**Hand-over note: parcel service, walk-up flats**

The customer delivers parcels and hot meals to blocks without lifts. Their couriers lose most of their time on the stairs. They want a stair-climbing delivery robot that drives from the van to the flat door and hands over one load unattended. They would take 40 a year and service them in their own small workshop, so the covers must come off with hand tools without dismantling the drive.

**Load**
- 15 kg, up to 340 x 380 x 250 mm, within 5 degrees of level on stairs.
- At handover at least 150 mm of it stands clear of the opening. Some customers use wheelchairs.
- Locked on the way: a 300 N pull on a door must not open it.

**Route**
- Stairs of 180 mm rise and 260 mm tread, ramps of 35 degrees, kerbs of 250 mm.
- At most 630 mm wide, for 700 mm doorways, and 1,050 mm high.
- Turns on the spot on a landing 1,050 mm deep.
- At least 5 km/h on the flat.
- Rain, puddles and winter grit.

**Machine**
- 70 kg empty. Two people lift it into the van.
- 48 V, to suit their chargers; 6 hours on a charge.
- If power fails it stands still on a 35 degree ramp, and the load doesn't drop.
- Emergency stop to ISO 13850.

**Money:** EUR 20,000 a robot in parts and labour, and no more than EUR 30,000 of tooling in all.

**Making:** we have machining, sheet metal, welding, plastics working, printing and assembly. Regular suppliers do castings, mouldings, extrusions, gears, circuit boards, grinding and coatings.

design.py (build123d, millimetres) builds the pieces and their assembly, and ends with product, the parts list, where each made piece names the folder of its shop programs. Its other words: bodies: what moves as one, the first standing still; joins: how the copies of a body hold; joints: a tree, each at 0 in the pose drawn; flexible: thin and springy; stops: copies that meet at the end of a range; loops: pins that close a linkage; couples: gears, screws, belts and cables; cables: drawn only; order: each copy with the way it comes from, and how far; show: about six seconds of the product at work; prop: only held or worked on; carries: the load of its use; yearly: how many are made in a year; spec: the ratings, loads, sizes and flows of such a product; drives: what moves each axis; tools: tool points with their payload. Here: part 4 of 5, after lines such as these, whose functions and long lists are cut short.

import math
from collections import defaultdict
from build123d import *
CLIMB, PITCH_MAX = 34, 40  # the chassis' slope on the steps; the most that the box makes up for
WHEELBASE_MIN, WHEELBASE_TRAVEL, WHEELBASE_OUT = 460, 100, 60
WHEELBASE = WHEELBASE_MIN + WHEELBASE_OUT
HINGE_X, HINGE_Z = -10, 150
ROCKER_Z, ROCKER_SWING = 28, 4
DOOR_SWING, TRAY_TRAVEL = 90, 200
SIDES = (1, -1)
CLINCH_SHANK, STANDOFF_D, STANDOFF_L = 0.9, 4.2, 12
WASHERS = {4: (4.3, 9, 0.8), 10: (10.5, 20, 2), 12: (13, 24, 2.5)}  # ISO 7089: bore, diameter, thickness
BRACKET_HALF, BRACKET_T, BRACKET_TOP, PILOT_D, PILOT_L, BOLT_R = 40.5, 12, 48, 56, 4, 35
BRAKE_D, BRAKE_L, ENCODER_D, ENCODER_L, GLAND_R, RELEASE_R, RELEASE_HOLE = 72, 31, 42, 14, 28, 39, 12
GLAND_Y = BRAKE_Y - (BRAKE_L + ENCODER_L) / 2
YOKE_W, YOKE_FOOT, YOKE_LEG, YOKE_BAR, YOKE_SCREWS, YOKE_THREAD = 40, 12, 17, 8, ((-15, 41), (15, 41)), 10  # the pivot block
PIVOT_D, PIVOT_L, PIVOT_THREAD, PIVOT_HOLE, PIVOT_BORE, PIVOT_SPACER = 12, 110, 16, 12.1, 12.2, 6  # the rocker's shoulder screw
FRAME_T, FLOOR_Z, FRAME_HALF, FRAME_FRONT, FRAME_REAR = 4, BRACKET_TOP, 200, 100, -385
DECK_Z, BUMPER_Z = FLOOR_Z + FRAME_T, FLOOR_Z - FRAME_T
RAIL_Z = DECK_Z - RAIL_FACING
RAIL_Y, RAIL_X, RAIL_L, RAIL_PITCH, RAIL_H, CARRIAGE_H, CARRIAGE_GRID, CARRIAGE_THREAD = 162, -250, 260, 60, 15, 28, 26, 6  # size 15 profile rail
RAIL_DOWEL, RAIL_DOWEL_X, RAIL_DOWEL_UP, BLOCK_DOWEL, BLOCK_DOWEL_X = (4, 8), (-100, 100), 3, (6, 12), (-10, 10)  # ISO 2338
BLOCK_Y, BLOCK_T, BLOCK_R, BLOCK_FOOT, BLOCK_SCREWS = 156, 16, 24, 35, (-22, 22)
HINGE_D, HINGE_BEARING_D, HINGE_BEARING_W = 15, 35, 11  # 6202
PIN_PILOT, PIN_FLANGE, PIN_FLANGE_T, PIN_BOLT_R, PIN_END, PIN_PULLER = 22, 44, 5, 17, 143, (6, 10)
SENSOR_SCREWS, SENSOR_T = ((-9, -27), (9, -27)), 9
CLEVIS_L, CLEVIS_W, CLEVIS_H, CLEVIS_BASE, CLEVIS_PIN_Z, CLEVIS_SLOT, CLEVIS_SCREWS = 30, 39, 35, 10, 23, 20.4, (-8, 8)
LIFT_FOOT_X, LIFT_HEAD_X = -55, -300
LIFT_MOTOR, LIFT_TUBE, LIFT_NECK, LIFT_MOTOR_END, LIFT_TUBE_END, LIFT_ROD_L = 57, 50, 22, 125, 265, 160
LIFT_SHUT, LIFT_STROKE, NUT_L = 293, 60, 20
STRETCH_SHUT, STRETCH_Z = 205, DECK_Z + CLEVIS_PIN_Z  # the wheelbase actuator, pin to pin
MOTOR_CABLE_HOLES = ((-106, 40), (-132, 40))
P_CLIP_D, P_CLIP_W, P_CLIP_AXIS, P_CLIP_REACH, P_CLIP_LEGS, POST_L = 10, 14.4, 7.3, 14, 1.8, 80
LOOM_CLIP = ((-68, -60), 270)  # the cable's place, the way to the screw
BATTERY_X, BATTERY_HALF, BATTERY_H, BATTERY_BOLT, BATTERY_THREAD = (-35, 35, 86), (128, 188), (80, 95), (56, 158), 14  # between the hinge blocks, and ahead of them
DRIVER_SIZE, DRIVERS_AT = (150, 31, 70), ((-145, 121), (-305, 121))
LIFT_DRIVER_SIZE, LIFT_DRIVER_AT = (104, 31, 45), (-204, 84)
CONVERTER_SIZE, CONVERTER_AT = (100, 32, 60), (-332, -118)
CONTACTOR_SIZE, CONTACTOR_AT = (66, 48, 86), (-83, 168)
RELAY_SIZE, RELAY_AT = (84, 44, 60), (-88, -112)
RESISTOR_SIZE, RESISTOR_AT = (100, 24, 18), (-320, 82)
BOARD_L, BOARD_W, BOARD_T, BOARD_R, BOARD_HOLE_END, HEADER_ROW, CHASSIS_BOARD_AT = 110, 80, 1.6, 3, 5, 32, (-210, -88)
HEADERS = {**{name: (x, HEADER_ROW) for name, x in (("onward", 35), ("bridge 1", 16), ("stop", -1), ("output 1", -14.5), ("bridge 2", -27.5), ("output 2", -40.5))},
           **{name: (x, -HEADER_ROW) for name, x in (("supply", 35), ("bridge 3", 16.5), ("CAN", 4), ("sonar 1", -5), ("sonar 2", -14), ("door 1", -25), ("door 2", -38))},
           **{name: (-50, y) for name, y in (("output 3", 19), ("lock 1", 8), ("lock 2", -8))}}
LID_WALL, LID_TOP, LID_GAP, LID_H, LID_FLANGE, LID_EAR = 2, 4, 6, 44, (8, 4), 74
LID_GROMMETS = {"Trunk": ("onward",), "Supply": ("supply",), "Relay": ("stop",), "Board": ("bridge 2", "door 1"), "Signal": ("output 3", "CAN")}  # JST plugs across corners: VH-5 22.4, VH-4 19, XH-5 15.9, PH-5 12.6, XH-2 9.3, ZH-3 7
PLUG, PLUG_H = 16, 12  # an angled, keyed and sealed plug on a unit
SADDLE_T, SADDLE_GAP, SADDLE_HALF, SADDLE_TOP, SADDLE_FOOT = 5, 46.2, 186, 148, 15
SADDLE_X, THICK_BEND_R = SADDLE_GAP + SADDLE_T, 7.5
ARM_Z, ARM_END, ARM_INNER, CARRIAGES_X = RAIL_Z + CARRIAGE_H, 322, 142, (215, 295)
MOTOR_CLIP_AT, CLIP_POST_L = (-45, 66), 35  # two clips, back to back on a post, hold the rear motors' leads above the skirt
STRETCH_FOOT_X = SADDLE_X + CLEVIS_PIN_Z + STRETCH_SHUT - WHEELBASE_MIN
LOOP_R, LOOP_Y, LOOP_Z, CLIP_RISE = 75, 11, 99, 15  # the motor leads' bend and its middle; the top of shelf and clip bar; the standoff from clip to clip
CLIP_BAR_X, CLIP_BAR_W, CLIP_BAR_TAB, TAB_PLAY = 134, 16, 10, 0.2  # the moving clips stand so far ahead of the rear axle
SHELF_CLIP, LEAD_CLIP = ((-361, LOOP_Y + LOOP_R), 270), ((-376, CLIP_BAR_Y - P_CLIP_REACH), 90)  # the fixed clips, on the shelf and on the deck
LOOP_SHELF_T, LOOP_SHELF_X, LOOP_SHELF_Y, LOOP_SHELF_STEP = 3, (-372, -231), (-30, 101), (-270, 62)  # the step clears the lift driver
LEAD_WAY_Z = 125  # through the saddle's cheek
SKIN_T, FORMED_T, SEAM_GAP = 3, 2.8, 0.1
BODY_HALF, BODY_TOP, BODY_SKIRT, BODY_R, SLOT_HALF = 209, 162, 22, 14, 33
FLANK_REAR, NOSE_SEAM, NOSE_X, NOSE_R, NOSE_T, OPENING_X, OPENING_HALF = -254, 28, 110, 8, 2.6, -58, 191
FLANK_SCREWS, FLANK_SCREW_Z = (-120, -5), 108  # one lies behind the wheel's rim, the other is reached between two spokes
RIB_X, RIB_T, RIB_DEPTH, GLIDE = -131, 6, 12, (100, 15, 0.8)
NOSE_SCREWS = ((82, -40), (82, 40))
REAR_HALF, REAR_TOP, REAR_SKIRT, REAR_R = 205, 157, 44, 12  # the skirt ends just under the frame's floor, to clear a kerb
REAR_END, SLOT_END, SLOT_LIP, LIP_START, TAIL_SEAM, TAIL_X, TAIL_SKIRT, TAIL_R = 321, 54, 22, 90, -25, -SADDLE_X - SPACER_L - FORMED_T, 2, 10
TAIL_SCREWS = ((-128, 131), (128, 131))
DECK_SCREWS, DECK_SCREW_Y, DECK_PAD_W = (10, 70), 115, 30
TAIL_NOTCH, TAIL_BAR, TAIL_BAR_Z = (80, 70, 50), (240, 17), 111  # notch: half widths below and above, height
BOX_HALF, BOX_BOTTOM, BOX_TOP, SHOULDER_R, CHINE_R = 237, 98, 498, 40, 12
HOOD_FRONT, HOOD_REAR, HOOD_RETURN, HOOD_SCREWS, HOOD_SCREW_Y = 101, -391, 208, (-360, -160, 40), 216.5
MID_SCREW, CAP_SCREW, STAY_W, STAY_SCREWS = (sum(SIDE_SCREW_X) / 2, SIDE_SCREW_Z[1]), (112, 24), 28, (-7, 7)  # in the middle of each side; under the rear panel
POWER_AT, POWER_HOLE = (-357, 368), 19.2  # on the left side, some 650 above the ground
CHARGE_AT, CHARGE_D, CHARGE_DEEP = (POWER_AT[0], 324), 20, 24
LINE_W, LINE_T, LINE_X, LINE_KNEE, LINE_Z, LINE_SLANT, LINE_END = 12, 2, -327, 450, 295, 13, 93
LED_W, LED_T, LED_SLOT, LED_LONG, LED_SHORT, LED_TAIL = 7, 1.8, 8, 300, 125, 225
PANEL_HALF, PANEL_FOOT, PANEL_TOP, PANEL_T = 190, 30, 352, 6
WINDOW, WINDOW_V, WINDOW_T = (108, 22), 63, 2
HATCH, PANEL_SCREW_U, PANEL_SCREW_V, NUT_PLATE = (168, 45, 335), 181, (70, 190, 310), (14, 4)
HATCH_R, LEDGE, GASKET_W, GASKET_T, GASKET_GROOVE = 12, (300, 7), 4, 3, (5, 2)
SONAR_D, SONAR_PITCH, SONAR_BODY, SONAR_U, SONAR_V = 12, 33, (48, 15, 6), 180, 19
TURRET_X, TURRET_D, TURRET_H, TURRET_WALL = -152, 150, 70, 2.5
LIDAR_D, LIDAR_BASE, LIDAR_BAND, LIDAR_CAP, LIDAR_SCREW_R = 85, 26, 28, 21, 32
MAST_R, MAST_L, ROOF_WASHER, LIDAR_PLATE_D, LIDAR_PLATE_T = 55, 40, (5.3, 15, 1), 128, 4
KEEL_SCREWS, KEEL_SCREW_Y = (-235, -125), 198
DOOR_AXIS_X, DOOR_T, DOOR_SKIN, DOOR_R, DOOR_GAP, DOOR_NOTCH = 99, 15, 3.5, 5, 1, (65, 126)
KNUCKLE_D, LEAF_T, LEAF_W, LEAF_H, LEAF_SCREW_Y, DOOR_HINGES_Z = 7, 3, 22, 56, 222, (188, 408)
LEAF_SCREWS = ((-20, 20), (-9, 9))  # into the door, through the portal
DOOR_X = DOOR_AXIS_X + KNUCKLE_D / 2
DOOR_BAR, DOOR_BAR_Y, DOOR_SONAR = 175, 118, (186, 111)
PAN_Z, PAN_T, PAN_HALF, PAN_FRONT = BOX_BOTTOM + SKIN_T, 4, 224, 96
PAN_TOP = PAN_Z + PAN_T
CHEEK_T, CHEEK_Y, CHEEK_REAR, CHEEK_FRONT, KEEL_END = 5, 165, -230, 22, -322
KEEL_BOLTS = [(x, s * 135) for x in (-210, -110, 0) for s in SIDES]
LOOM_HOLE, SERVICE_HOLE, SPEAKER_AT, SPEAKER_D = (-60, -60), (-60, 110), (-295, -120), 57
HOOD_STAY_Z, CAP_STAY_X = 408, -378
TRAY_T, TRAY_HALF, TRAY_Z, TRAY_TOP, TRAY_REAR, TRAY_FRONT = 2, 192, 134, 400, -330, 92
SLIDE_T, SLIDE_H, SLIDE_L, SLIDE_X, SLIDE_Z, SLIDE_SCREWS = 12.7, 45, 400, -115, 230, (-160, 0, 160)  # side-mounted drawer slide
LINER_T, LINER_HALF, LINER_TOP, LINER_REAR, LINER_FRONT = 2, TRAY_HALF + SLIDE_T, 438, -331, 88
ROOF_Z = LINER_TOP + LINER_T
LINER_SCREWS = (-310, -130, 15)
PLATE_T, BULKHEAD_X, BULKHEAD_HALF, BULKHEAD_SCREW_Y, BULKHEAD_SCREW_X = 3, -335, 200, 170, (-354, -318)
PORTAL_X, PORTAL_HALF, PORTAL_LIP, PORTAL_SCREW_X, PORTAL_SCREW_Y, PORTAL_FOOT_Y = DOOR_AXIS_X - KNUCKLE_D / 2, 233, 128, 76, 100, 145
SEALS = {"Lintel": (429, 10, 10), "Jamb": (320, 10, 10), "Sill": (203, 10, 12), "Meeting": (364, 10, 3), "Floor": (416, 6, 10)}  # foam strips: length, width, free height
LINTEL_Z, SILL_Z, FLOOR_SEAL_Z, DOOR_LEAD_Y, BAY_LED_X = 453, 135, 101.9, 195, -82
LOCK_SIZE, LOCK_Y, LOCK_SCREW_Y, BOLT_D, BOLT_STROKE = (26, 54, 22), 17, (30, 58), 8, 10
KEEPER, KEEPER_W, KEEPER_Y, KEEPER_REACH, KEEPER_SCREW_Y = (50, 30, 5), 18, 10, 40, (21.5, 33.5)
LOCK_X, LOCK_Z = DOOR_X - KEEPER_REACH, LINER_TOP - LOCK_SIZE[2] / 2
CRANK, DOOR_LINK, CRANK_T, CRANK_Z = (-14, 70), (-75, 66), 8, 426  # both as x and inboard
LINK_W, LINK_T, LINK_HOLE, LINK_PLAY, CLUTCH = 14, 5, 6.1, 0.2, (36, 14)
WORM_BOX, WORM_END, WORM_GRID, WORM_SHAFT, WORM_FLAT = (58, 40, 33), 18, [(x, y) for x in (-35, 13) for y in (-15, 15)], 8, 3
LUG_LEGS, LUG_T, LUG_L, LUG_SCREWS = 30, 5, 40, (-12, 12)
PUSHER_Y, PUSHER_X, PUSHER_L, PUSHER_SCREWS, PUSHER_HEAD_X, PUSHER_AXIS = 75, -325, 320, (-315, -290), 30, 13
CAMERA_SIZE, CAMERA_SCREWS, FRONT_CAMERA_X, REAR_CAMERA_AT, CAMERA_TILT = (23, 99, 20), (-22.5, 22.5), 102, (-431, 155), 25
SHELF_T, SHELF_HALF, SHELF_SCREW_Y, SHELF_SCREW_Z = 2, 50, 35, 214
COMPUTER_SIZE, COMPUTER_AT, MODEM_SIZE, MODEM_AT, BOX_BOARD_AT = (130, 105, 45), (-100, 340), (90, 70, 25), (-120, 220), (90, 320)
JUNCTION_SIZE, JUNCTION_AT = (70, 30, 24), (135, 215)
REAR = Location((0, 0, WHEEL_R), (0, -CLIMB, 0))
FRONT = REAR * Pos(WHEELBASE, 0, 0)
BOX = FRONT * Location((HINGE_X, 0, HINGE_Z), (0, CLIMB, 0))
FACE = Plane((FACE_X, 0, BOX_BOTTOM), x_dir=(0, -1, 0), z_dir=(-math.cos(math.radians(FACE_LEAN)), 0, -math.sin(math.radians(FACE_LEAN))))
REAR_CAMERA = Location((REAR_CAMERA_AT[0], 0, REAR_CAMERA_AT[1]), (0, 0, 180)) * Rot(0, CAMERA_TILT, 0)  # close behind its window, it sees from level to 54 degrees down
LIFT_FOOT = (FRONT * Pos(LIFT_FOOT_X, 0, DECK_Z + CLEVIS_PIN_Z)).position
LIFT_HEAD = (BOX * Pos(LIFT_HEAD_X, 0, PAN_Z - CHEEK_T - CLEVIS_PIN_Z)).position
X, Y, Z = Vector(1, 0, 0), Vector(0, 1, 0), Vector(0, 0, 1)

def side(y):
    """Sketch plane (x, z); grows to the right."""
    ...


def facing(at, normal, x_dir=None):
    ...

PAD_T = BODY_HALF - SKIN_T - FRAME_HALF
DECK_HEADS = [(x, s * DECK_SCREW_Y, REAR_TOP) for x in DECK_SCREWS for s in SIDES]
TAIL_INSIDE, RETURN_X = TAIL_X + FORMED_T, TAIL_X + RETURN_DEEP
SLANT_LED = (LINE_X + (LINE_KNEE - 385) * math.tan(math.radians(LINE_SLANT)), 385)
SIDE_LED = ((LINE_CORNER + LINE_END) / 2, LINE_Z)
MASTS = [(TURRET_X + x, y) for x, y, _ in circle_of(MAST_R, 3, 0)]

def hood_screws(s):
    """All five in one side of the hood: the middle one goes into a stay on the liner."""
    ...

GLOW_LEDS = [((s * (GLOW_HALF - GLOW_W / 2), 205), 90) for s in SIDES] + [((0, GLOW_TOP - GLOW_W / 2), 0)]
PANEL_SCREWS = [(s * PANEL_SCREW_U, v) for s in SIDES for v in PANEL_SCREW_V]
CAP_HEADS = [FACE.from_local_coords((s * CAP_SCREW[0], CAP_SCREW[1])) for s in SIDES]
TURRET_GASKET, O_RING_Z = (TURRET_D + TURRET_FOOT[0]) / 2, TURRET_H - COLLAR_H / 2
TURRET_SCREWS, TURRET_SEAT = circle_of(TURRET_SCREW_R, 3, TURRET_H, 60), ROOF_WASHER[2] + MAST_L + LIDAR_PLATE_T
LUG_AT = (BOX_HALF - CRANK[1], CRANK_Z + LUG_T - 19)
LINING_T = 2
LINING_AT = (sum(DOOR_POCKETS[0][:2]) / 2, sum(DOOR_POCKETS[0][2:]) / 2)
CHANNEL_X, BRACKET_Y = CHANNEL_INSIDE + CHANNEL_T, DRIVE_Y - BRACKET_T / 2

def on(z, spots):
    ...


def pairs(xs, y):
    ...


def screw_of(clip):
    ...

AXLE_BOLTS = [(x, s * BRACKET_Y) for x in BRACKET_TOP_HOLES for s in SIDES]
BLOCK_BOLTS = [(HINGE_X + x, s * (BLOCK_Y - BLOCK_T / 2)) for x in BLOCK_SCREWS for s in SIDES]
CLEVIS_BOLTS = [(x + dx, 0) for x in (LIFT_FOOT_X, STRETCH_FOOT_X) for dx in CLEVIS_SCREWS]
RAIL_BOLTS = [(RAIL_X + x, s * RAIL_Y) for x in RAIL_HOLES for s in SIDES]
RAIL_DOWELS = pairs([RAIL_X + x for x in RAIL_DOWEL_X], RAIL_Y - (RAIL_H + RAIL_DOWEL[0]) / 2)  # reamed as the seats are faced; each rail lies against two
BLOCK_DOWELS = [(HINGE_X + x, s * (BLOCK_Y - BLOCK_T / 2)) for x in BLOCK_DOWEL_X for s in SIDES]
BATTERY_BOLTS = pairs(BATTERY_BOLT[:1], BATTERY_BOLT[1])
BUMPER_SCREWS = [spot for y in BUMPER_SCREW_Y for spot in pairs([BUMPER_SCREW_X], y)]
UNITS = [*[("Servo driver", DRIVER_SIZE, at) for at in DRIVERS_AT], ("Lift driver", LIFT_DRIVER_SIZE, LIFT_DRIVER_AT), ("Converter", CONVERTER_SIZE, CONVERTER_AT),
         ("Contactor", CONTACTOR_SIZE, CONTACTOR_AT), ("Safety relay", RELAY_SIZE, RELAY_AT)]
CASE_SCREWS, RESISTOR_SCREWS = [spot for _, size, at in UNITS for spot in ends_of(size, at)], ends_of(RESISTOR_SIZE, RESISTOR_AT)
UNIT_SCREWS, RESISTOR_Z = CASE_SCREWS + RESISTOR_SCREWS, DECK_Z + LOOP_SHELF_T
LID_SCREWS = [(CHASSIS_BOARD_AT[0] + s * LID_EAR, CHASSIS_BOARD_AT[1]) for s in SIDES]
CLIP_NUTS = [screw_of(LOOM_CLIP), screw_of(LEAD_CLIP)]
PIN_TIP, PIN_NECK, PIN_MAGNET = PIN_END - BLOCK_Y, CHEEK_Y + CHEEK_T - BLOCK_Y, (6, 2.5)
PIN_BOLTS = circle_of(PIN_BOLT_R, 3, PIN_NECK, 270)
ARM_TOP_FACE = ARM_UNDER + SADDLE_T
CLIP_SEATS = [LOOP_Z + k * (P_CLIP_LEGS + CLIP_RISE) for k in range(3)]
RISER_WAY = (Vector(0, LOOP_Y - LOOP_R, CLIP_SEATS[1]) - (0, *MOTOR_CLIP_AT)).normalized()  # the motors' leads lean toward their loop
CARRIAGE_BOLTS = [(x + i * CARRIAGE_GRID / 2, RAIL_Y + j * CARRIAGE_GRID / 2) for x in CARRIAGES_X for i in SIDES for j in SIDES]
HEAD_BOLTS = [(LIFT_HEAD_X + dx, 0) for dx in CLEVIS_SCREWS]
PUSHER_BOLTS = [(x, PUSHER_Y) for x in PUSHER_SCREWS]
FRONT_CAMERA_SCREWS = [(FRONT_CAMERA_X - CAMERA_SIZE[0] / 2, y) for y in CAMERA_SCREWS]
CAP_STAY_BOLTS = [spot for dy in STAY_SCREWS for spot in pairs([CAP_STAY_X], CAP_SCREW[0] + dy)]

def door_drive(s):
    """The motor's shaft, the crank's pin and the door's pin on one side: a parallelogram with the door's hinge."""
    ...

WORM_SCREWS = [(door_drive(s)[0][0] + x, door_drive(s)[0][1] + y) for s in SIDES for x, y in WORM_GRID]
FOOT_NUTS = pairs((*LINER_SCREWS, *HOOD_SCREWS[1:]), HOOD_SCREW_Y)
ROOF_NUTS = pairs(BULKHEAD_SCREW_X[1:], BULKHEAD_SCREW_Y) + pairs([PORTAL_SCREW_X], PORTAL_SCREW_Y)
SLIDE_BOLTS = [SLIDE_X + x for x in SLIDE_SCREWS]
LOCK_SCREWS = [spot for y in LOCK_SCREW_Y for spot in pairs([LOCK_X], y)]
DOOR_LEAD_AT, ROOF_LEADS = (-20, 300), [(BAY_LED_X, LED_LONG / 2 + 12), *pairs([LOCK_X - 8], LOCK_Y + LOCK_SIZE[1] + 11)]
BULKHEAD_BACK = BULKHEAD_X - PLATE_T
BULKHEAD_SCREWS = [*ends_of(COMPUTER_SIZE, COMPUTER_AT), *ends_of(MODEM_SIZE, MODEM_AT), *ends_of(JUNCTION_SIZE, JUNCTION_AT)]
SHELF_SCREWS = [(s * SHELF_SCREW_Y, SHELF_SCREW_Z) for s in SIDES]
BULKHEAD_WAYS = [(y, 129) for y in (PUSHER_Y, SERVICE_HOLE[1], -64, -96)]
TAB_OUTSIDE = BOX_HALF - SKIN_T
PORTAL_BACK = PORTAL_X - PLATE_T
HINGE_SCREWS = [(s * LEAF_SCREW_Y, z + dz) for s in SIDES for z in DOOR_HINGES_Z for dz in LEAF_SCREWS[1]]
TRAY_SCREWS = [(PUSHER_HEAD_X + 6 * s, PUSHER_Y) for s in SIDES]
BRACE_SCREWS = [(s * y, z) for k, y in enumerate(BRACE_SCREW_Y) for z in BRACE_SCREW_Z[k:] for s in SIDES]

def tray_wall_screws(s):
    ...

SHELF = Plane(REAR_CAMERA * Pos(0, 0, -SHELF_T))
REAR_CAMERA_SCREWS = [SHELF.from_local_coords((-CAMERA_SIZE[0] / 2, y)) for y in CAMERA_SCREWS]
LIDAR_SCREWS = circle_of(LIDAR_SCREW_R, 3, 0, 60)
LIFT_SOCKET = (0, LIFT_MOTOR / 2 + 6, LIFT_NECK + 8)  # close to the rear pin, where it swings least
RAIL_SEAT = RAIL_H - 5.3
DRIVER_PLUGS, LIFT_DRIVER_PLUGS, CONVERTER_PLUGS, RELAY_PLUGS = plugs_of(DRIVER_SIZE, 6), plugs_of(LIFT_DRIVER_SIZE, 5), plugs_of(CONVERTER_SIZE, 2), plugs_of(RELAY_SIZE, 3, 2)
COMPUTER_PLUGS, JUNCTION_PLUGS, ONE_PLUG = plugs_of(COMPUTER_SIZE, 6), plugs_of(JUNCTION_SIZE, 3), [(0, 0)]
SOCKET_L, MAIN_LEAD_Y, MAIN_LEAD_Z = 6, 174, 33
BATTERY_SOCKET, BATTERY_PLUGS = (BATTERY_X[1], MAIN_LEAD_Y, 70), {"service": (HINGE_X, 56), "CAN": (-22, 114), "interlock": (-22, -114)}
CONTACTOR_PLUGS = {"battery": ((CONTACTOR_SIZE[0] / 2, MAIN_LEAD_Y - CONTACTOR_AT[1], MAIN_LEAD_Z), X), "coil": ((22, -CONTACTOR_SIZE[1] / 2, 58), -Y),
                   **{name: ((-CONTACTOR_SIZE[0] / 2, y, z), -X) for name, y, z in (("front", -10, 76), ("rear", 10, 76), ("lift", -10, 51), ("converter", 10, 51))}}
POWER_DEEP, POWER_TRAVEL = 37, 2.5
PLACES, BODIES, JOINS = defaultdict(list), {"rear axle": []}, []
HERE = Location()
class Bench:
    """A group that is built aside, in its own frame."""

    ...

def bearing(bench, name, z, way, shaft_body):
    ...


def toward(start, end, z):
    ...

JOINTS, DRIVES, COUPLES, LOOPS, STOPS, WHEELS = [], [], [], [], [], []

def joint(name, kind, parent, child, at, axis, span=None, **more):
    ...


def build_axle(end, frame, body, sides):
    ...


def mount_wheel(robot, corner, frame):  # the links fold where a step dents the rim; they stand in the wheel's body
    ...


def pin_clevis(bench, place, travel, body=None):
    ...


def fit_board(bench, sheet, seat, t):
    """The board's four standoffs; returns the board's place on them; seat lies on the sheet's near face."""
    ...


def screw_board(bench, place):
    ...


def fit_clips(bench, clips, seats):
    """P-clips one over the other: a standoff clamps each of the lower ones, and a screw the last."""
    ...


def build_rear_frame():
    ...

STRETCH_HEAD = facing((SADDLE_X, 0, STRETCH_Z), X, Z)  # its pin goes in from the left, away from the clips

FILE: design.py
def build_chassis():
    robot = Bench("robot", FRONT, "chassis")
    frame = robot.fit("Front frame")
    robot.clinch(4, on(FLOOR_Z, RAIL_BOLTS), -Z, frame)
    for s in SIDES:
        robot.clinch(4, [(x, s * (FRAME_HALF - FRAME_T), FLANK_SCREW_Z) for x in FLANK_SCREWS], -s * Y, frame)
    robot.clinch(5, on(FLOOR_Z, CLIP_NUTS), -Z, frame)
    robot.clinch(5, on(DECK_Z, BUMPER_SCREWS), Z, frame)
    robot.grommet("Motor", on(DECK_Z, MOTOR_CABLE_HOLES), Z, frame)
    robot.screw("Cable post", on(DECK_Z, [screw_of(LOOM_CLIP)]), -Z)
    fit_clips(robot, [LOOM_CLIP], [DECK_Z + POST_L])
    fit_clips(robot, [LEAD_CLIP], [DECK_Z])
    board = fit_board(robot, frame, Pos(*CHASSIS_BOARD_AT, DECK_Z), FRAME_T)
    feet = [Pos(x, 0, DECK_Z) for x in (STRETCH_FOOT_X, LIFT_FOOT_X)]
    robot.fit("Clevis", feet)
    robot.screw("Button screw M6x16", on(FLOOR_Z, CLEVIS_BOLTS), Z)
    robot.fit("Block dowel", [Pos(p) for p in on(FLOOR_Z, BLOCK_DOWELS)], Z, 20, (frame, "press"))
    robot.fit("Rail dowel", [Pos(p) for p in on(RAIL_Z + RAIL_DOWEL_UP - RAIL_DOWEL[1], RAIL_DOWELS)], Z, 20, (frame, "press"))
    for s, hand in zip(SIDES, ("left", "right")):
        post = robot.aside(f"{hand} hinge block", facing((HINGE_X, s * BLOCK_Y, HINGE_Z), s * Y, -s * X))
        seat = post.fit("Hinge block")
        JOINS.append([bearing(post, "Hinge bearing", -HINGE_BEARING_W, Z, "box")[0], seat, "press"])
        if s > 0:
            post.fit("Hinge encoder", HERE, -Z)
            post.screw("Button screw M3x12", on(-BLOCK_T - 6, SENSOR_SCREWS), Z)
        robot.take(post, Z, 80)
    robot.screw("Button screw M8x20", on(FLOOR_Z, BLOCK_BOLTS), Z)
    robot.fit("Rail", [Pos(RAIL_X, s * RAIL_Y, RAIL_Z) for s in SIDES])
    robot.screw("Cap screw M4x16", on(RAIL_Z + RAIL_SEAT, RAIL_BOLTS), -Z)
    robot.take(build_axle("front", FRONT, "chassis", ("left", "right")), -Z, 40)
    robot.screw("Button screw M6x16", on(DECK_Z, AXLE_BOLTS), -Z)

    rear = robot.aside("rear", Pos(-WHEELBASE, 0, 0), "rear frame")
    rear.steps = robot.steps
    for x in CARRIAGES_X[::-1]:
        rear.fit("Carriage", [Pos(x, s * RAIL_Y, RAIL_Z) for s in SIDES], -X, x - 90)
    rear.take(build_rear_frame(), Z, 120)
    for s in SIDES:  # the right carriages' screws are tightened last, once the frame has been run to and fro
        bolts = [(x, s * y) for x, y in CARRIAGE_BOLTS]
        rear.fit("Washer M4", [Pos(p) for p in on(ARM_TOP_FACE, bolts)], Z, 30)
        rear.screw("Button screw M4x10", on(ARM_TOP_FACE + WASHERS[4][2], bolts), -Z)
    rocker = build_axle("rear", REAR * Rot(0, 0, 180), "rear axle", ("right", "left"))
    yoke = rocker.fit("Pivot block")
    for s in SIDES:
        rocker.screw("Sunk screw M5x12", [(s * CHANNEL_X, y, z) for y, z in YOKE_SCREWS], -s * X)
        rocker.fit("Pivot bush", facing((s * CHANNEL_X, 0, ROCKER_Z), s * X), s * X, 30, (yoke, "press"))
    rocker.fit("Pivot sleeve", facing((0, 0, ROCKER_Z), X), X, 100, body="rear frame")
    rocker.screw("Buffer", on(BRACKET_TOP, AXLE_BOLTS), -Z)
    rear.take(rocker, -Z, 80)
    shoulder, spacer = PIVOT_L - SADDLE_X - WASHERS[12][2], SADDLE_X + PIVOT_SPACER  # the shoulder ends inside the spacer, so the nut clamps cheeks and sleeve
    rear.fit("Washer M12", facing((-SADDLE_X, 0, ROCKER_Z), -X), -X)
    rear.screw("Pivot screw", [(shoulder, 0, ROCKER_Z)], X, 140)
    for piece, x in (("Pivot spacer", SADDLE_X), ("Washer M10", spacer), ("Pivot nut", spacer + WASHERS[10][2])):
        rear.fit(piece, facing((x, 0, ROCKER_Z), X), X, 25)
    joint("rocker", "hinge", "rear axle", "rear frame", rear.at(0, 0, ROCKER_Z), rear.way(-X), (-ROCKER_SWING, ROCKER_SWING), holds_by="load",
          after={"wheelbase": WHEELBASE_TRAVEL - WHEELBASE_OUT})
    STOPS.extend({"joint": "rocker", "at": s * ROCKER_SWING, "between": [buffer, arm]} for s, buffer, arm in ((1, "Buffer-2", "Left arm-1"), (-1, "Buffer-1", "Right arm-1")))

    pins = (STRETCH_FOOT_X, SADDLE_X + CLEVIS_PIN_Z - WHEELBASE)
    case, rod = [facing((x, 0, STRETCH_Z), -X, Z) for x in pins]
    pair = robot.put([robot.copy("Wheelbase actuator", case), robot.copy("Wheelbase rod", rod, "rear frame")], Z, 110)
    pin_clevis(robot, feet[0], 50)
    pin_clevis(rear, STRETCH_HEAD, 50)
    joint("wheelbase", "slide", "rear frame", "chassis", robot.at(RAIL_X, RAIL_Y, RAIL_Z + RAIL_H), robot.way(X), (-WHEELBASE_OUT, WHEELBASE_TRAVEL - WHEELBASE_OUT))
    DRIVES.append({"joint": "wheelbase", "by": pair, "rated": 1500, "peak": 1500, "speed": 8, "brake": True})  # its screw locks itself
    STOPS.extend({"joint": "wheelbase", "at": end, "between": pair} for end in JOINTS[-1]["range"])

    lift = Bench("lift", facing(LIFT_FOOT, LIFT_HEAD - LIFT_FOOT, Y.cross(LIFT_HEAD - LIFT_FOOT)), "lift case")
    lift.steps = robot.steps
    length = (LIFT_HEAD - LIFT_FOOT).length
    motor, tube, rod = lift.put([lift.copy("Lift motor"), lift.copy("Lift tube"), lift.copy("Lift rod", Pos(0, 0, length), "lift rod")], Z, 130)
    pin_clevis(robot, feet[1], 50)
    joint("box pitch", "hinge", "chassis", "box", BOX.position, Y, (-CLIMB, PITCH_MAX - CLIMB))
    joint("lift foot", "hinge", "chassis", "lift case", LIFT_FOOT, Y, (-32, 7))
    joint("lift stroke", "slide", "lift case", "lift rod", lift.at(0, 0, LIFT_TUBE_END), lift.way(Z), (LIFT_SHUT - length, LIFT_SHUT + LIFT_STROKE - length))
    LOOPS.append({"between": ["lift rod", "box"], "at": list(LIFT_HEAD), "axis": list(Y)})
    DRIVES.append({"joint": "box pitch", "by": [motor, rod], "rated": 105, "peak": 200, "speed": 30, "brake": True})

    for piece, _, at in UNITS:
        robot.fit(piece, Pos(*at, DECK_Z), Z, 110)
    robot.screw("Button screw M4x10", on(FLOOR_Z, CASE_SCREWS), Z)
    shelf = robot.aside("loop shelf")
    shelf.clinch(5, on(LOOP_Z - LOOP_SHELF_T, [screw_of(SHELF_CLIP)]), -Z, shelf.fit("Loop shelf"))
    robot.take(shelf, Z, 110)
    robot.fit("Braking resistor", Pos(*RESISTOR_AT, RESISTOR_Z), [-20 * X, -45 * Y, -80 * Z])  # up through the well
    robot.screw("Button screw M4x14", on(FLOOR_Z, RESISTOR_SCREWS), Z)
    fit_clips(robot, [SHELF_CLIP] * 2, CLIP_SEATS)
    screw_board(robot, board)
    guard = robot.aside("board lid", Pos(*CHASSIS_BOARD_AT, DECK_Z))
    lid = guard.fit("Board lid")
    guard.fit("Lid gasket", Pos(0, 0, GASKET_GROOVE[1] - GASKET_T), -Z, 10, (lid, "glue"))
    robot.take(guard, Z, 110)
    robot.screw("Button screw M4x8", on(DECK_Z + LID_FLANGE[1], LID_SCREWS), -Z, 100)
    guard.steps = robot.steps
    for kind, names in LID_GROMMETS.items():
        guard.grommet(kind, [(*HEADERS[name], LID_H) for name in names], Z, lid)
    robot.fit("Battery", Pos(0, 0, DECK_Z), X, 150)
    robot.screw("Button screw M6x16", on(FLOOR_Z, BATTERY_BOLTS), Z)
    robot.fit("Bumper", HERE, X)
    robot.screw("Button screw M5x10", on(BUMPER_Z, BUMPER_SCREWS), Z)
    return robot, rear


def fit_covers(robot, rear):  # they all come off with the wheels on and the box raised
    cover = rear.aside("rear cover")
    deck = cover.fit("Rear cover")
    cover.fit("Deck pad", [Pos(0, s * DECK_SCREW_Y, SADDLE_TOP) for s in SIDES], -Z, 140, (deck, "glue"))
    strap = cover.fit("Seam strap", facing((TAIL_SEAM + SEAM_GAP, 0, REAR_TOP - SKIN_T), -Z, X), -Z, 20, (deck, "glue"))
    tail = cover.fit("Tail", HERE, -X, 30, (deck, "glue"))
    JOINS.append([strap, tail, "glue"])
    cover.fit("Tail light", facing((TAIL_INSIDE, 0, TAIL_BAR_Z), X, Y), X, 20, (tail, "glue"))
    cover.fit("Tail spacer", [facing((-SADDLE_X, y, z), -X) for y, z in TAIL_SCREWS], X, 20, (tail, "glue"))
    rear.take(cover, [-34 * X, 40 * Z, -420 * X], 0)
    rear.screw("Sunk screw M4x20", [(TAIL_X, y, z) for y, z in TAIL_SCREWS], X)
    rear.screw("Sunk screw M4x16", DECK_HEADS, -Z)
    wall, under, glide = BODY_HALF - SKIN_T, BODY_TOP - SKIN_T, FLANK_REAR + GLIDE[1] / 2 + 1
    for s, hand in zip(SIDES, ("Left", "Right")):
        flank = robot.aside(f"{hand.lower()} flank")
        skin = flank.fit(f"{hand} flank")
        flank.fit("Flank pad", side(s * FRAME_HALF + (s > 0) * PAD_T).location * Pos(0, FLANK_SCREW_Z), -s * Y, 20, (skin, "glue"))
        flank.fit("Flank rib", facing((RIB_X + (s < 0) * RIB_T, 0, 0), s * X, s * Y), -s * Y, 20, (skin, "glue"))
        for at, way, along in (((glide, s * wall, 90), -s * Y, Z), ((glide, s * 100, under), -Z, Y)):
            flank.fit("Glide strip", facing(at, way, along), way, 10, (skin, "glue"))
        robot.take(flank, [-50 * X + 64 * Z, s * 230 * Y], 0)
        robot.screw("Sunk screw M4x16", [(x, s * BODY_HALF, FLANK_SCREW_Z) for x in FLANK_SCREWS], -s * Y, 90)
    nose = robot.aside("nose")
    nose.fit("Nose tab", HERE, -X, 100, (nose.fit("Nose"), "glue"))
    robot.take(nose, X, 120)
    robot.screw("Button screw M4x8", on(BUMPER_Z - SKIN_T, NOSE_SCREWS), Z)


def build_bay(box):
    bench = box.aside("bay")
    liner = bench.fit("Liner")
    bench.clinch(4, on(PAN_TOP + LINER_T, FOOT_NUTS), Z, liner)
    bench.clinch(4, on(LINER_TOP, ROOF_NUTS), -Z, liner)
    bench.clinch(5, on(LINER_TOP, MASTS), -Z, liner)
    bench.grommet("Lead", on(ROOF_Z, ROOF_LEADS), Z, liner)
    bench.fit("Long light strip", facing((BAY_LED_X, 0, LINER_TOP), -Z, Y), -Z, 20, (liner, "glue"))
    for s, hand in zip(SIDES, ("left", "right")):
        wall = Location((SLIDE_X, s * LINER_HALF, SLIDE_Z), (90 - 90 * s, 0, 0))
        bench.put([bench.copy("Slide channel", wall), bench.copy("Slide runner", wall, "tray")], -s * Y, 30)
        bench.screw("Button screw M4x6", [(x, s * (LINER_HALF + LINER_T), SLIDE_Z) for x in SLIDE_BOLTS], -s * Y)
        bench.fit("Hood stay", Location((MID_SCREW[0], 0, 0), (0, 0, 90 - 90 * s)), s * Y, 20)
        bench.screw("Button screw M4x6", [(MID_SCREW[0] + x, s * LINER_HALF, HOOD_STAY_Z) for x in STAY_SCREWS], s * Y)
        bench.grommet("Lead", [(DOOR_LEAD_AT[0], s * (LINER_HALF + LINER_T), DOOR_LEAD_AT[1])], s * Y, liner)
        seat, lock = Location((LOCK_X, s * LOCK_Y, LOCK_Z), (0, 0, 90 - 90 * s)), f"{hand} lock"
        solenoid = bench.put([bench.copy("Lock case", seat), bench.copy("Lock bolt", seat, lock)], -Z, 30)
        bench.screw("Button screw M3x6", on(ROOF_Z, [p for p in LOCK_SCREWS if p[1] * s > 0]), -Z)
        joint(lock, "slide", "box", lock, bench.at(seat.position), s * Y, (0, BOLT_STROKE))
        DRIVES.append({"joint": lock, "by": solenoid, "rated": 5, "peak": 5, "speed": 100})
        STOPS.extend({"joint": lock, "at": end, "between": solenoid} for end in (0, BOLT_STROKE))
        shaft, pin, _ = door_drive(s)
        crank = toward(shaft, pin, CRANK_Z)
        flat = Plane(crank).y_dir
        pair = bench.put([bench.copy("Door motor", facing((*shaft, ROOF_Z), -Z, X)), bench.copy("Door motor shaft", facing((*shaft, ROOF_Z), -Z, flat), f"{hand} crank")], Z, 30)
        bench.screw("Button screw M4x8", on(LINER_TOP, [p for p in WORM_SCREWS if p[1] * s > 0]), Z)
        bench.fit("Door crank", crank, -Z, 30, body=f"{hand} crank")
        bench.screw("Set screw", [(crank * Pos(0, WORM_FLAT + 6, CRANK_T / 2)).position], -flat, 15, f"{hand} crank")
        DRIVES.append({"joint": f"{hand} door", "by": pair, "rated": 3.5, "peak": 7, "speed": 48, "brake": True})  # its worm locks itself
    return bench


def hang_door(box, s, hand):
    body = f"{hand} door"
    bench = box.aside(body, body=body)
    door = bench.fit(f"{hand.title()} door")
    bench.fit("Sonar", facing((DOOR_X + DOOR_T - DOOR_SKIN, s * DOOR_SONAR[0], DOOR_SONAR[1]), X, Y), -X, 30, (door, "glue"))
    bar = facing((DOOR_X + DOOR_T, s * DOOR_BAR_Y, LINE_Z), X, Y)
    light = bench.fit("Door light", bar, X, 20, (door, "glue"))
    bench.fit("Short light strip", bar * Pos(0, 0, -LED_T), -X, 30, (light, "glue"))
    lining = bench.fit("Door lining", facing((DOOR_X, s * LINING_AT[0], LINING_AT[1]), -X, s * Y), -X, 20, (door, "glue"))
    bench.grommet("Door", [(DOOR_X - LINING_T, s * DOOR_LEAD_Y, LINING_AT[1])], -X, lining)
    bench.fit("Sill seal", facing((DOOR_X - LINING_T, s * LINING_AT[0] - s * 1.5, SILL_Z), -X, Y), -X, 20, (lining, "glue"))  # it presses on the tray's edge
    if s > 0:
        bench.fit("Meeting seal", facing((DOOR_X + SEALS["Meeting"][1] / 2, DOOR_GAP, (DOOR_NOTCH[1] + BOX_TOP) / 2), -Y, Z), -Y, 20, (door, "glue"))
    for z in DOOR_HINGES_Z:
        knuckle = Location((DOOR_AXIS_X, s * BOX_HALF, z), (90 - 90 * s, 0, 0))
        bench.put([bench.copy("Fixed leaf", knuckle, "box"), bench.copy("Moving leaf", knuckle)], -X, 20)
    bench.screw("Sunk screw M4x12", [(DOOR_X - LEAF_T, s * LEAF_SCREW_Y, z + dz) for z in DOOR_HINGES_Z for dz in LEAF_SCREWS[0]], X)
    shaft, pin, lug = door_drive(s)
    bench.fit("Door lug", facing((DOOR_X, lug[1], CRANK_Z + LUG_T), -Z, -Y), -X)
    bench.screw("Button screw M4x14", [(DOOR_X - LUG_T, lug[1] + dy, LUG_AT[1]) for dy in LUG_SCREWS], X)
    seat = CRANK_Z - LINK_PLAY / 2
    bench.fit("Door link", toward(pin, lug, seat - LINK_T), -X, body=f"{hand} link")
    bench.screw("Link screw", [(*lug, seat)], -Z, body=f"{hand} link")
    bench.fit("Lock keeper", facing((DOOR_X, s * KEEPER_Y, LOCK_Z), s * Y, -s * Z), -X)
    bench.screw("Button screw M4x14", [(DOOR_X - KEEPER[2], s * y, LOCK_Z) for y in KEEPER_SCREW_Y], X)
    box.take(bench, X, 120)
    box.steps[-1]["aside"] = {BODIES[f"{hand} lock"][0]: list(s * BOLT_STROKE * Y)}
    box.screw("Button screw M3x6", [(PORTAL_BACK, y, z) for y, z in HINGE_SCREWS if y * s > 0], X)
    box.screw("Link screw", [(*pin, seat)], -Z, 60, f"{hand} link")
    swing, worm, unlocked = (0, DOOR_SWING), next(d["by"] for d in DRIVES if d["joint"] == body), {f"{hand} lock": BOLT_STROKE}
    joint(body, "hinge", "box", body, box.at(DOOR_AXIS_X, s * BOX_HALF, DOOR_HINGES_Z[0]), s * Z, swing, holds_by=worm, after=unlocked)
    joint(f"{hand} crank", "hinge", "box", f"{hand} crank", box.at(*shaft, ROOF_Z), s * Z, swing, holds_by=worm, after=unlocked)
    joint(f"{hand} link", "hinge", f"{hand} crank", f"{hand} link", box.at(*pin, CRANK_Z), -s * Z, swing, after=unlocked)
    LOOPS.append({"between": [f"{hand} link", body], "at": box.at(*lug, CRANK_Z), "axis": list(Z)})


def on_bulkhead(y, z):
    return facing((BULKHEAD_BACK, y, z), -X, -Y)


def build_bulkhead(box):
    bench = box.aside("bulkhead")
    bulkhead = bench.fit("Bulkhead")
    screw_board(bench, fit_board(bench, bulkhead, on_bulkhead(*BOX_BOARD_AT), PLATE_T))
    bench.grommet("Bulkhead", [(BULKHEAD_BACK, y, z) for y, z in BULKHEAD_WAYS], -X, bulkhead)
    bench.fit("Computer", on_bulkhead(*COMPUTER_AT), -X)
    bench.fit("Modem", on_bulkhead(*MODEM_AT), -X)
    bench.fit("Junction box", on_bulkhead(*JUNCTION_AT), -X)
    bench.screw("Sunk screw M4x10", [(BULKHEAD_X, y, z) for y, z in BULKHEAD_SCREWS], -X)
    shelf = bench.aside("rear camera")
    shelf.clinch(4, [(BULKHEAD_BACK - SHELF_T, y, z) for y, z in SHELF_SCREWS], -X, shelf.fit("Camera shelf"))
    shelf.fit("Depth camera", REAR_CAMERA, SHELF.z_dir)
    shelf.screw("Button screw M4x8", REAR_CAMERA_SCREWS, SHELF.z_dir)
    bench.take(shelf, -X, 80)
    bench.screw("Button screw M4x8", [(BULKHEAD_X, y, z) for y, z in SHELF_SCREWS], -X)
    return bench


REAR_FACE = Location(FACE)


def build_shell(box):  # it slides on with its leads, which are then plugged in through the rear hatch
    bench = box.aside("shell")
    hood = bench.fit("Hood")
    line = bench.fit("Light line", HERE, Z, 220, (hood, "glue"))
    bench.fit("Long light strip", facing((LINE_X, 0, BOX_TOP - LED_T), Z, Y), -Z, 20, (line, "glue"))
    for s in SIDES:
        for piece, (x, z), along in (("Long light strip", SIDE_LED, X), ("Short light strip", SLANT_LED, Z.rotate(Axis.Y, -LINE_SLANT))):
            bench.fit(piece, facing((x, s * (BOX_HALF - LED_T), z), s * Y, along), -s * Y, 20, (line, "glue"))
    inside = [((0, BOX_TOP - SKIN_T), -Z), *[((s * TAB_OUTSIDE, (BOX_BOTTOM + CHINE_R + BOX_TOP - SHOULDER_R) / 2), -s * Y) for s in SIDES]]
    straps = [bench.fit("Seam strap", facing((HOOD_REAR, *at), way, X), way, 20, (hood, "glue")) for at, way in inside]
    panel, port = (facing((x, BOX_HALF, z), Y) for x, z in (POWER_AT, CHARGE_AT))
    switch = bench.put([bench.copy("Power button", panel * Pos(0, 0, -0.5), "power button"), bench.copy("Power switch", panel)], Y, 50)
    joint("power", "slide", "box", "power button", bench.at(panel.position), -Y, (0, POWER_TRAVEL), holds_by=switch)
    bench.fit("Charge socket", port, Y, 50)
    for piece, seat in (("Power nut", panel), ("Charge nut", port)):
        bench.fit(piece, seat * Location((0, 0, -SKIN_T), (180, 0, 0)), -Y)
    back = bench.aside("rear cap")
    cap = back.fit("Rear cap")
    glow = back.fit("Light frame", REAR_FACE, FACE.z_dir, 30, (cap, "glue"))
    back.fit("Long light strip", [REAR_FACE * Location((*spot, -LED_T), (0, 0, turn)) for spot, turn in GLOW_LEDS], -FACE.z_dir, 20, (glow, "glue"))
    back.fit("Sonar", [REAR_FACE * Pos(s * SONAR_U, SONAR_V, -FORMED_T) for s in SIDES], -FACE.z_dir, 20, (cap, "glue"))
    back.fit("Nut plate", [REAR_FACE * Pos(s * PANEL_SCREW_U, 0, -FORMED_T - NUT_PLATE[1]) for s in SIDES], -FACE.z_dir, 20, (cap, "glue"))
    bench.take(back, -X, 30)
    JOINS.extend([cap, other, "glue"] for other in (hood, *straps))
    return bench

def build_box():
    box = Bench("box", BOX, "box")
    floor = box.fit("Box floor")
    box.clinch(6, on(PAN_TOP, KEEL_BOLTS), Z, floor)
    box.clinch(4, on(PAN_TOP, pairs(HOOD_SCREWS[:1], HOOD_SCREW_Y)), Z, floor)
    box.grommet("Loom", on(PAN_TOP, [LOOM_HOLE, SERVICE_HOLE]), Z, floor)
    box.fit("Keel frame", HERE, -Z)
    box.screw("Button screw M6x16", on(PAN_Z - CHEEK_T, KEEL_BOLTS), Z)
    box.fit("Clevis", LIFT_CLEVIS, -Z)
    box.screw("Button screw M6x20", on(PAN_TOP, HEAD_BOLTS), -Z)
    box.fit("Speaker", Pos(*SPEAKER_AT, PAN_TOP), join=(floor, "glue"))
    pusher = Pos(0, PUSHER_Y, PAN_TOP)
    pair = box.put([box.copy("Tray actuator", pusher), box.copy("Tray rod", pusher, "tray")], Z, 40)
    box.fit("Depth camera", Pos(FRONT_CAMERA_X, 0, PAN_TOP))
    box.screw("Button screw M4x10", on(PAN_Z, PUSHER_BOLTS + FRONT_CAMERA_SCREWS), Z)
    box.take(build_bay(box), Z, 60)
    box.screw("Sunk screw M4x10", on(PAN_Z, pairs(LINER_SCREWS, HOOD_SCREW_Y)), Z)
    portal = box.fit("Portal", HERE, X)
    box.screw("Button screw M4x8", on(ROOF_Z + PLATE_T, pairs([PORTAL_SCREW_X], PORTAL_SCREW_Y)) + on(PAN_TOP + PLATE_T, pairs([PORTAL_SCREW_X], PORTAL_FOOT_Y)), -Z)
    box.fit("Lintel seal", facing((PORTAL_X, 0, LINTEL_Z), X, Y), X, 20, (portal, "glue"))
    length, width, _ = SEALS["Jamb"]
    box.fit("Jamb seal", [facing((PORTAL_X, s * (LINER_HALF + width / 2), PORTAL_LIP + length / 2), X, Z) for s in SIDES], X, 20, (portal, "glue"))
    tray = box.aside("tray", body="tray")
    tray.fit("Tray")
    tray.fit("Tray brace", HERE, -X)
    tray.screw("Button screw M3x5", [(TRAY_REAR + TRAY_T, y, z) for y, z in BRACE_SCREWS], -X)
    box.take(tray, X, 450)
    for s in SIDES:
        box.screw("Sunk screw M3x8", tray_wall_screws(s), s * Y, body="tray")
    box.screw("Sunk screw M3x8", on(TRAY_Z + TRAY_T, TRAY_SCREWS), -Z, body="tray")
    for s, hand in zip(SIDES, ("left", "right")):
        hang_door(box, s, hand)
    joint("tray", "slide", "box", "tray", box.at(SLIDE_X, TRAY_HALF + SLIDE_T / 2, SLIDE_Z), X, (0, TRAY_TRAVEL), after=UNLOCKED | OPEN)
    DRIVES.append({"joint": "tray", "by": pair, "rated": 200, "peak": 200, "speed": 40, "brake": True})  # its screw locks itself
    STOPS.extend({"joint": "tray", "at": end, "between": pair} for end in (0, TRAY_TRAVEL))
    box.take(build_bulkhead(box), -X, 100)
    box.screw("Button screw M4x8", [spot for x, z in zip(BULKHEAD_SCREW_X, (PAN_TOP, ROOF_Z)) for spot in on(z + PLATE_T, pairs([x], BULKHEAD_SCREW_Y))], -Z)
    box.fit("Cap stay", [Pos(0, s * CAP_SCREW[0], 0) for s in SIDES], -X)
    box.screw("Button screw M4x8", on(PAN_Z, CAP_STAY_BOLTS), Z)
    box.screw("Roof post", on(ROOF_Z, MASTS), -Z)
    box.fit("Floor seal", facing((HOOD_REAR + 1, 0, FLOOR_SEAL_Z), -X, Y), -X, 20, (floor, "glue"))
    box.take(build_shell(box), -X, 560)
    for s in SIDES:
        box.screw("Sunk screw M4x8", hood_screws(s), -s * Y)
    box.screw("Sunk screw M4x8", CAP_HEADS, -FACE.z_dir)
    box.screw("Button screw M4x12", on(BOX_BOTTOM, pairs(HOOD_SCREWS[:1], HOOD_SCREW_Y)), Z)
    box.fit("Roof washer", [Pos(p) for p in on(BOX_TOP, MASTS)], Z, 20)
    box.screw("Mast", on(MAST_Z, MASTS), -Z)
    lidar = box.aside("lidar", Pos(TURRET_X, 0, MAST_Z + MAST_L))
    lidar.fit("Lidar plate")
    lidar.put([lidar.copy(piece, Pos(0, 0, LIDAR_PLATE_T + z)) for piece, z in (("Lidar base", 0), ("Lidar window", LIDAR_BASE), ("Lidar cap", LIDAR_BASE + LIDAR_BAND))], Z, 30)
    lidar.screw("Button screw M4x10", LIDAR_SCREWS, Z)
    box.take(lidar, Z, 30)
    box.screw("Button screw M5x12", on(MAST_Z + MAST_L + LIDAR_PLATE_T, MASTS), -Z, 100)
    top = box.aside("turret", Pos(TURRET_X, 0, BOX_TOP))
    turret = top.fit("Turret")
    top.fit("Turret gasket", Pos(0, 0, GASKET_GROOVE[1] - GASKET_T), -Z, 10, (turret, "glue"))
    top.fit("O-ring", Pos(0, 0, O_RING_Z), Z, 15, (turret, "press"))  # squeezed in its groove
    box.take(top, Z, 130)
    box.screw("Sunk screw M4x30", [(TURRET_X + x, y, BOX_TOP + z) for x, y, z in TURRET_SCREWS], -Z, 50)
    hatch = box.aside("rear panel", REAR_FACE)
    panel = hatch.fit("Rear panel")
    hatch.fit("Camera window", Pos(0, WINDOW_V, PANEL_T - WINDOW_T), join=(panel, "glue"))
    hatch.fit("Panel ledge", Pos(0, HATCH[1] + LEDGE[1] / 2, -SKIN_T), -Z, join=(panel, "glue"))
    hatch.fit("Hatch gasket", Pos(0, 0, GASKET_GROOVE[1] - GASKET_T), -Z, join=(panel, "glue"))
    box.take(hatch, FACE.z_dir, 30)
    box.screw("Security screw", [FACE.from_local_coords((u, v, PANEL_T)) for u, v in PANEL_SCREWS], -FACE.z_dir)
    return box


LIFT_CLEVIS, MAST_Z = facing((LIFT_HEAD_X, 0, PAN_Z - CHEEK_T), -Z, -X), BOX_TOP + ROOF_WASHER[2]
UNLOCKED, OPEN = ({f"{hand} {name}": end for hand in ("left", "right")} for name, end in (("lock", BOLT_STROKE), ("door", DOOR_SWING)))


def build_robot():
    robot, rear = build_chassis()
    box = build_box()
    robot.take(box, Z, 150)
    box.steps = robot.steps
    for s, hand in zip(SIDES, ("left", "right")):
        stub = box.aside(f"{hand} hinge pin", facing((0, s * BLOCK_Y, 0), s * Y, -s * X))
        pin = stub.fit("Hinge pin")
        stub.fit("Hinge shim", HERE, -Z, 20)
        if s > 0:
            stub.fit("Encoder magnet", Pos(0, 0, PIN_TIP), -Z, 20, (pin, "glue"))
        box.take(stub, s * Y, 60)
        box.screw("Button screw M5x10", [(x, s * (CHEEK_Y + CHEEK_T + PIN_FLANGE_T), z) for x, z, _ in PIN_BOLTS], -s * Y)
    pin_clevis(box, LIFT_CLEVIS, 60)
    for s, hand in zip(SIDES, ("Left", "Right")):
        box.fit(f"{hand} keel cover", HERE, [-3.5 * Z, s * 230 * Y])
        box.screw("Button screw M4x8", [(x, s * KEEL_SCREW_Y, BOX_BOTTOM) for x in KEEL_SCREWS], Z)
        box.screw("Button screw M4x12", [(x, s * HOOD_SCREW_Y, BOX_BOTTOM) for x in HOOD_SCREWS[1:]], Z)
    for corner, frame in WHEELS:
        mount_wheel(robot, corner, frame)
    fit_covers(robot, rear)
    ground = Bench("ground", HERE, "rear axle")
    ground.steps = robot.steps
    ground.fit("Stair", HERE, X, 500)
    return robot.steps


def copies(name, piece):
    return [place * piece for place in PLACES[name]]


ORDER = build_robot()


# ---- Wiring
def cable(d, *legs, bend=4):
    """Each leg is (body, frame, corner, corner, ...), with two bodies for a bend that flexes between them; the cable is bent at so many diameters' radius where there is room, and never under three."""
    corners = [(body, (frame * Pos(p)).position) for body, frame, *spots in legs for p in spots]
    runs = [b - a for (_, a), (_, b) in zip(corners, corners[1:])]
    halves = [0, *[math.tan(math.radians(a.get_angle(b)) / 2) for a, b in zip(runs, runs[1:])], 0]
    through = [[corners[0][0], list(corners[0][1]), list(runs[0].normalized())]]
    for k, (body, at) in enumerate(corners[1:-1], 1):
        radius = min(bend * d, *[0.98 * runs[j].length / (halves[j] + halves[j + 1]) for j in (k - 1, k)])
        ends = zip(body if isinstance(body, tuple) else (body, body), runs[k - 1:], (-1, 1))
        through += [[name, list(at + run.normalized() * radius * halves[k] * s), list(run.normalized())] for name, run, s in ends]
    return {"d": d, "finish": "black rubber", "through": [*through, [corners[-1][0], list(corners[-1][1]), list(runs[-1].normalized())]]}


def twin(d, *corners, apart=Z):
    """Plus and minus as single cores in the chassis, side by side."""
    return [cable(d, (*IN_CHASSIS, *[Vector(p) + s * d / 2 * apart for p in corners])) for s in SIDES]


def plug(size, at, spot, way):
    """Where a cable leaves a plug on a chassis unit's top."""
    return Vector(at[0] + spot[0], at[1] + spot[1], DECK_Z + size[2] + PLUG_H / 2) + way * (PLUG_H if way.Z else PLUG) / 2


def front_driver(k, way):
    return plug(DRIVER_SIZE, DRIVERS_AT[0], DRIVER_PLUGS[k], way)


def rear_driver(k, way):
    return plug(DRIVER_SIZE, DRIVERS_AT[1], DRIVER_PLUGS[k], way)


def lift_driver(k, way):
    return plug(LIFT_DRIVER_SIZE, LIFT_DRIVER_AT, LIFT_DRIVER_PLUGS[k], way)


def relay(k, way):
    return plug(RELAY_SIZE, RELAY_AT, RELAY_PLUGS[k], way)


def converter(k, way):
    return plug(CONVERTER_SIZE, CONVERTER_AT, CONVERTER_PLUGS[k], way)


def contactor(name):
    at, way = CONTACTOR_PLUGS[name]
    return Vector(*CONTACTOR_AT, DECK_Z) + at + way * PLUG_H


def battery(name, way):
    return plug((0, 0, BATTERY_H[0]), (0, 0), BATTERY_PLUGS[name], way)


def junction(k, way):
    return Vector(BULKHEAD_BACK - JUNCTION_SIZE[2] - PLUG_H / 2, JUNCTION_AT[0] - JUNCTION_PLUGS[k][0], JUNCTION_AT[1]) + way * PLUG / 2


def computer(k, way):
    return Vector(BULKHEAD_BACK - COMPUTER_SIZE[2] - PLUG_H / 2, COMPUTER_AT[0] - COMPUTER_PLUGS[k][0], COMPUTER_AT[1]) + way * PLUG / 2


def chassis_header(name, z):
    """Straight up from a header of the chassis' board, through its grommet in the lid."""
    x, y = HEADERS[name]
    return [(CHASSIS_BOARD_AT[0] + x, CHASSIS_BOARD_AT[1] + y, height) for height in (DECK_Z + STANDOFF_L - FRAME_T + BOARD_T, z)]


def box_header(name, x):
    """Straight back from a header of the box's board."""
    along, up = HEADERS[name]
    return [(depth, BOX_BOARD_AT[0] - along, BOX_BOARD_AT[1] + up) for depth in (BULKHEAD_X - STANDOFF_L - BOARD_T, x)]


def on_face(u, v, depth):
    return FACE.from_local_coords((u, v, -depth))


def service_loop(rear, front):
    """Joins a lead's run on the rear frame to its run in the chassis. From the back of their clips two legs go forward into a half circle,
    which rolls half as far as the frame slides, and just reaches the fixed clip at the longest wheelbase."""
    (_, moving, ahead), (_, fixed, back) = rear["through"][-1], front["through"][0]
    way = Vector(ahead)
    end = Vector(fixed) + way * (P_CLIP_W + (WHEELBASE_TRAVEL - WHEELBASE_OUT) / 2)
    start = Vector(moving) + way * (end - Vector(moving)).dot(way)
    return {**rear, "through": [*rear["through"], ["rear frame", list(start), ahead], ["chassis", list(end), back], *front["through"]]}


def rear_motor_lead(s, x, knee, z, swing, k):
    """Up through its clip on the post, round the loop, and behind the rear driver to the plug's far side."""
    top, clip = Vector(x, LOOP_Y - LOOP_R, z), Vector(x, *MOTOR_CLIP_AT)
    fixed, socket = Vector(*SHELF_CLIP[0], z) - X * P_CLIP_W / 2, rear_driver(k, Y)
    behind = fixed - 31 * X
    return service_loop(cable(10, ("rear axle", REAR, (GLAND_R, s * GLAND_Y, 0), (x, s * GLAND_Y, 0)),
                              (*IN_REAR, clip - RISER_WAY * knee, clip + RISER_WAY * 9, top, (CLIP_BAR_X - P_CLIP_W / 2, top.Y, z))),
                        cable(10, (*IN_CHASSIS, fixed, behind, (behind.X, swing, z), (socket.X, swing, socket.Z), socket)))


def tail_lead(s, in_saddle, in_chassis):
    """One of two, side by side: through the cheek's grommet, round the upright loop, and up behind the converter."""
    y = LEAD_CLIP[0][1] + s * P_CLIP_D / 4
    moving, fixed = Vector(CLIP_BAR_X - P_CLIP_W / 2, y, LOOP_LEVELS[2]), Vector(LEAD_CLIP[0][0] - P_CLIP_W / 2, y, DECK_Z + P_CLIP_AXIS)
    return service_loop(cable(5, (*IN_REAR, *in_saddle, (in_saddle[-1][0], y, LEAD_WAY_Z), (SADDLE_X + 20, y, LEAD_WAY_Z), moving - 15 * X, moving)),
                        cable(5, (*IN_CHASSIS, fixed, fixed - 15.5 * X, *in_chassis)))


IN_CHASSIS, IN_BOX, IN_REAR = ("chassis", FRONT), ("box", BOX), ("rear frame", REAR)
CLIP_UP, LOOP_LEVELS = DECK_Z + POST_L + P_CLIP_AXIS, [z + P_CLIP_AXIS for z in CLIP_SEATS]
RISERS = [SADDLE_X + CLIP_POST_L + P_CLIP_LEGS + s * P_CLIP_AXIS for s in SIDES]
MAIN_PLUG, SERVICE_PLUG = Vector(BATTERY_SOCKET) + (-SOCKET_L, 0, DECK_Z), junction(2, -Z)
LOCK_END = LOCK_Y + LOCK_SIZE[1]
LIFT_PLUG = (FRONT.inverse() * PLACES["Lift motor"][0] * Pos(LIFT_SOCKET)).position
CAMERA_PLUG = [(REAR_CAMERA * Pos(-CAMERA_SIZE[0] - out, 20, CAMERA_SIZE[2] / 2)).position for out in (30, 0)]
LED_Y, LED_Z = BOX_HALF - LED_T, BOX_TOP - LED_T

# Charging, 54.6 V 10 A: charge socket > junction box > service loom (2 x 1.5 mm2, two pilot cores, two for the power switch) > the battery's charge port (15 A fuse).
#   While the charger's plug makes the pilot, the battery holds its drive-enable contact open, and by the interlock lead the safety relay: nothing can drive.
#   By its CAN lead, a stub from the front driver, it reports charge and cell temperatures, and warns before it cuts out.
# 48 V, 45 A rated and 101 A peak: battery (80 A fuse, 120 A for 10 s) > two cores of 10 mm2 > contactor (100 A), which has a fuse and a lead for each load:
#   40 A, two cores of 6 mm2 > front driver > two wheel motors (9 A rated, 22 A peak each); the same to the rear driver, which also feeds the braking resistor.
#   10 A, 2 x 1 mm2 > lift driver > lift cylinder (4 A, 8 A peak) and hinge encoder. 10 A, 2 x 1 mm2, ahead of the contact > converter (5 A).
#   A motor's hybrid cable also carries its 24 V brake and its 5 V Hall sensors and encoder.
# 24 V, 10 A: converter (fused) > 2 x 1.25 mm2 > chassis board > the loom with CAN > box board > computer (1 A) and through it the lidar (0.4 A).
#   Each thin lead has a fuse on its board: 1 A for the light outputs (tail 0.1 A, rear frame 0.4 A, light line and bay 0.6 A) and each lock (0.35 A), 0.5 A for each door lead.
#   In the chassis a door header feeds and enables the safety relay (0.2 A).
# 24 V behind the safety relay, by the stop header's four cores of 0.75 mm2, one of them the ground. Each feed has its own fuse on the board, ahead of the 6 A contacts:
#   5 A > instant contacts > back to the board > wheelbase actuator (2 A), by the loom door motors (limited to 2 A each) and tray actuator (1 A, with the doors at rest);
#   3.15 A > delayed contacts > the contactor's coil (0.1 A), and by the safety lead (0.5 mm2) to the lift, front and rear driver both channels of safe torque off
#   and the five brakes (2.5 A to open, 0.6 A to hold).
# 5 V and 3.3 V, 1 A from each board: its logic, the four sonars, the bolt switches and the potentiometers of wheelbase, doors and tray, each in its motor's five-core lead.
#   The computer's USB feeds cameras and modem, its amplifier the speaker.
# Stop, category 1: the button's two channels open the relay, and so does the board's enable at a remote stop. It cuts the small motors at once and has the drivers brake at 2.5 m/s2;
#   after 0.8 s it cuts safe torque off, the brakes' 24 V and the contactor, whose mirror contact it watches.
# The power switch wakes the battery's protection board. Leads that cross the hinge hang in a loop from a clip.
# The four leads that cross the wheelbase are of drag-chain grade. Each pair is tied together, clipped on both sides, and rolls in a U whose legs lie 15 diameters or more apart.
CABLES = [
    cable(7, (*IN_BOX, (CHARGE_AT[0], BOX_HALF - CHARGE_DEEP, CHARGE_AT[1]), (-360, 178, CHARGE_AT[1]), junction(0, Z * 5), junction(0, Z))),
    cable(3, (*IN_BOX, (POWER_AT[0], BOX_HALF - POWER_DEEP, POWER_AT[1]), (-360, 166, POWER_AT[1]), (-360, 160, 290), junction(1, Z * 4), junction(1, Z))),
    cable(9, (*IN_BOX, SERVICE_PLUG, (SERVICE_PLUG.X, SERVICE_PLUG.Y, 127), *[(SERVICE_HOLE[0] + 1.5, SERVICE_HOLE[1], z) for z in (127, 77)], (-8, SERVICE_HOLE[1], 48)),
          (("box", "chassis"), FRONT, battery("service", Y) + 46 * Y), (*IN_CHASSIS, battery("service", Y))),
    cable(4, (*IN_CHASSIS, battery("interlock", -X), relay(5, Z) + 14 * Z, relay(5, Z))),
    cable(4, (*IN_CHASSIS, battery("CAN", -X), battery("CAN", -X) - 10 * X, front_driver(5, X) + 10 * X, front_driver(5, X))),
    *twin(8, MAIN_PLUG, MAIN_PLUG - 18 * X, contactor("battery") + 18 * X, contactor("battery"), apart=Y),
    *twin(6, contactor("front"), (-158, 158, 128), front_driver(2, Y)),
    *twin(6, contactor("rear"), (-240, 178, 128), rear_driver(5, Y)),
    cable(6, (*IN_CHASSIS, contactor("lift"), (-225, 158, 103), lift_driver(1, Y))),
    cable(6, (*IN_CHASSIS, contactor("converter"), (-150, 178, 103), (-185, 178, 115), (-225, 178, 115), (-225, 76, 115), (-208, 30, 124), (-214, -40, 124), (-248, -92, 126), (-280, -118, 131), (-315, -118, 131), (-345, -118, 118), converter(0, X))),
    cable(7, (*IN_CHASSIS, converter(1, X), (-268, -118, 118), (-245, -120, 128), *chassis_header("supply", 128)[::-1])),
    cable(6, (*IN_CHASSIS, relay(0, -X), (-211, -101, 118), *chassis_header("stop", 118)[::-1])),
    cable(5, (*IN_CHASSIS, relay(3, -X), (-140, -123, 118), (-160, -136, 116), (-208, -136, 116), *chassis_header("door 1", 116)[::-1])),
    cable(4, (*IN_CHASSIS, relay(2, Y), (-56, -70, 118), (-58, -44, 70), (-80, -26, 55), (-80, 60, 55), (-61, 110, 110), contactor("coil"))),
    cable(5, (*IN_CHASSIS, relay(1, Y), (-88, -70, 118), (-148, -30, 58), (-148, 24, 58), (-183, 56, 103), lift_driver(3, -Y))),
    cable(5, (*IN_CHASSIS, lift_driver(3, Z), lift_driver(3, Z) + 19 * Z, front_driver(1, -Y))),
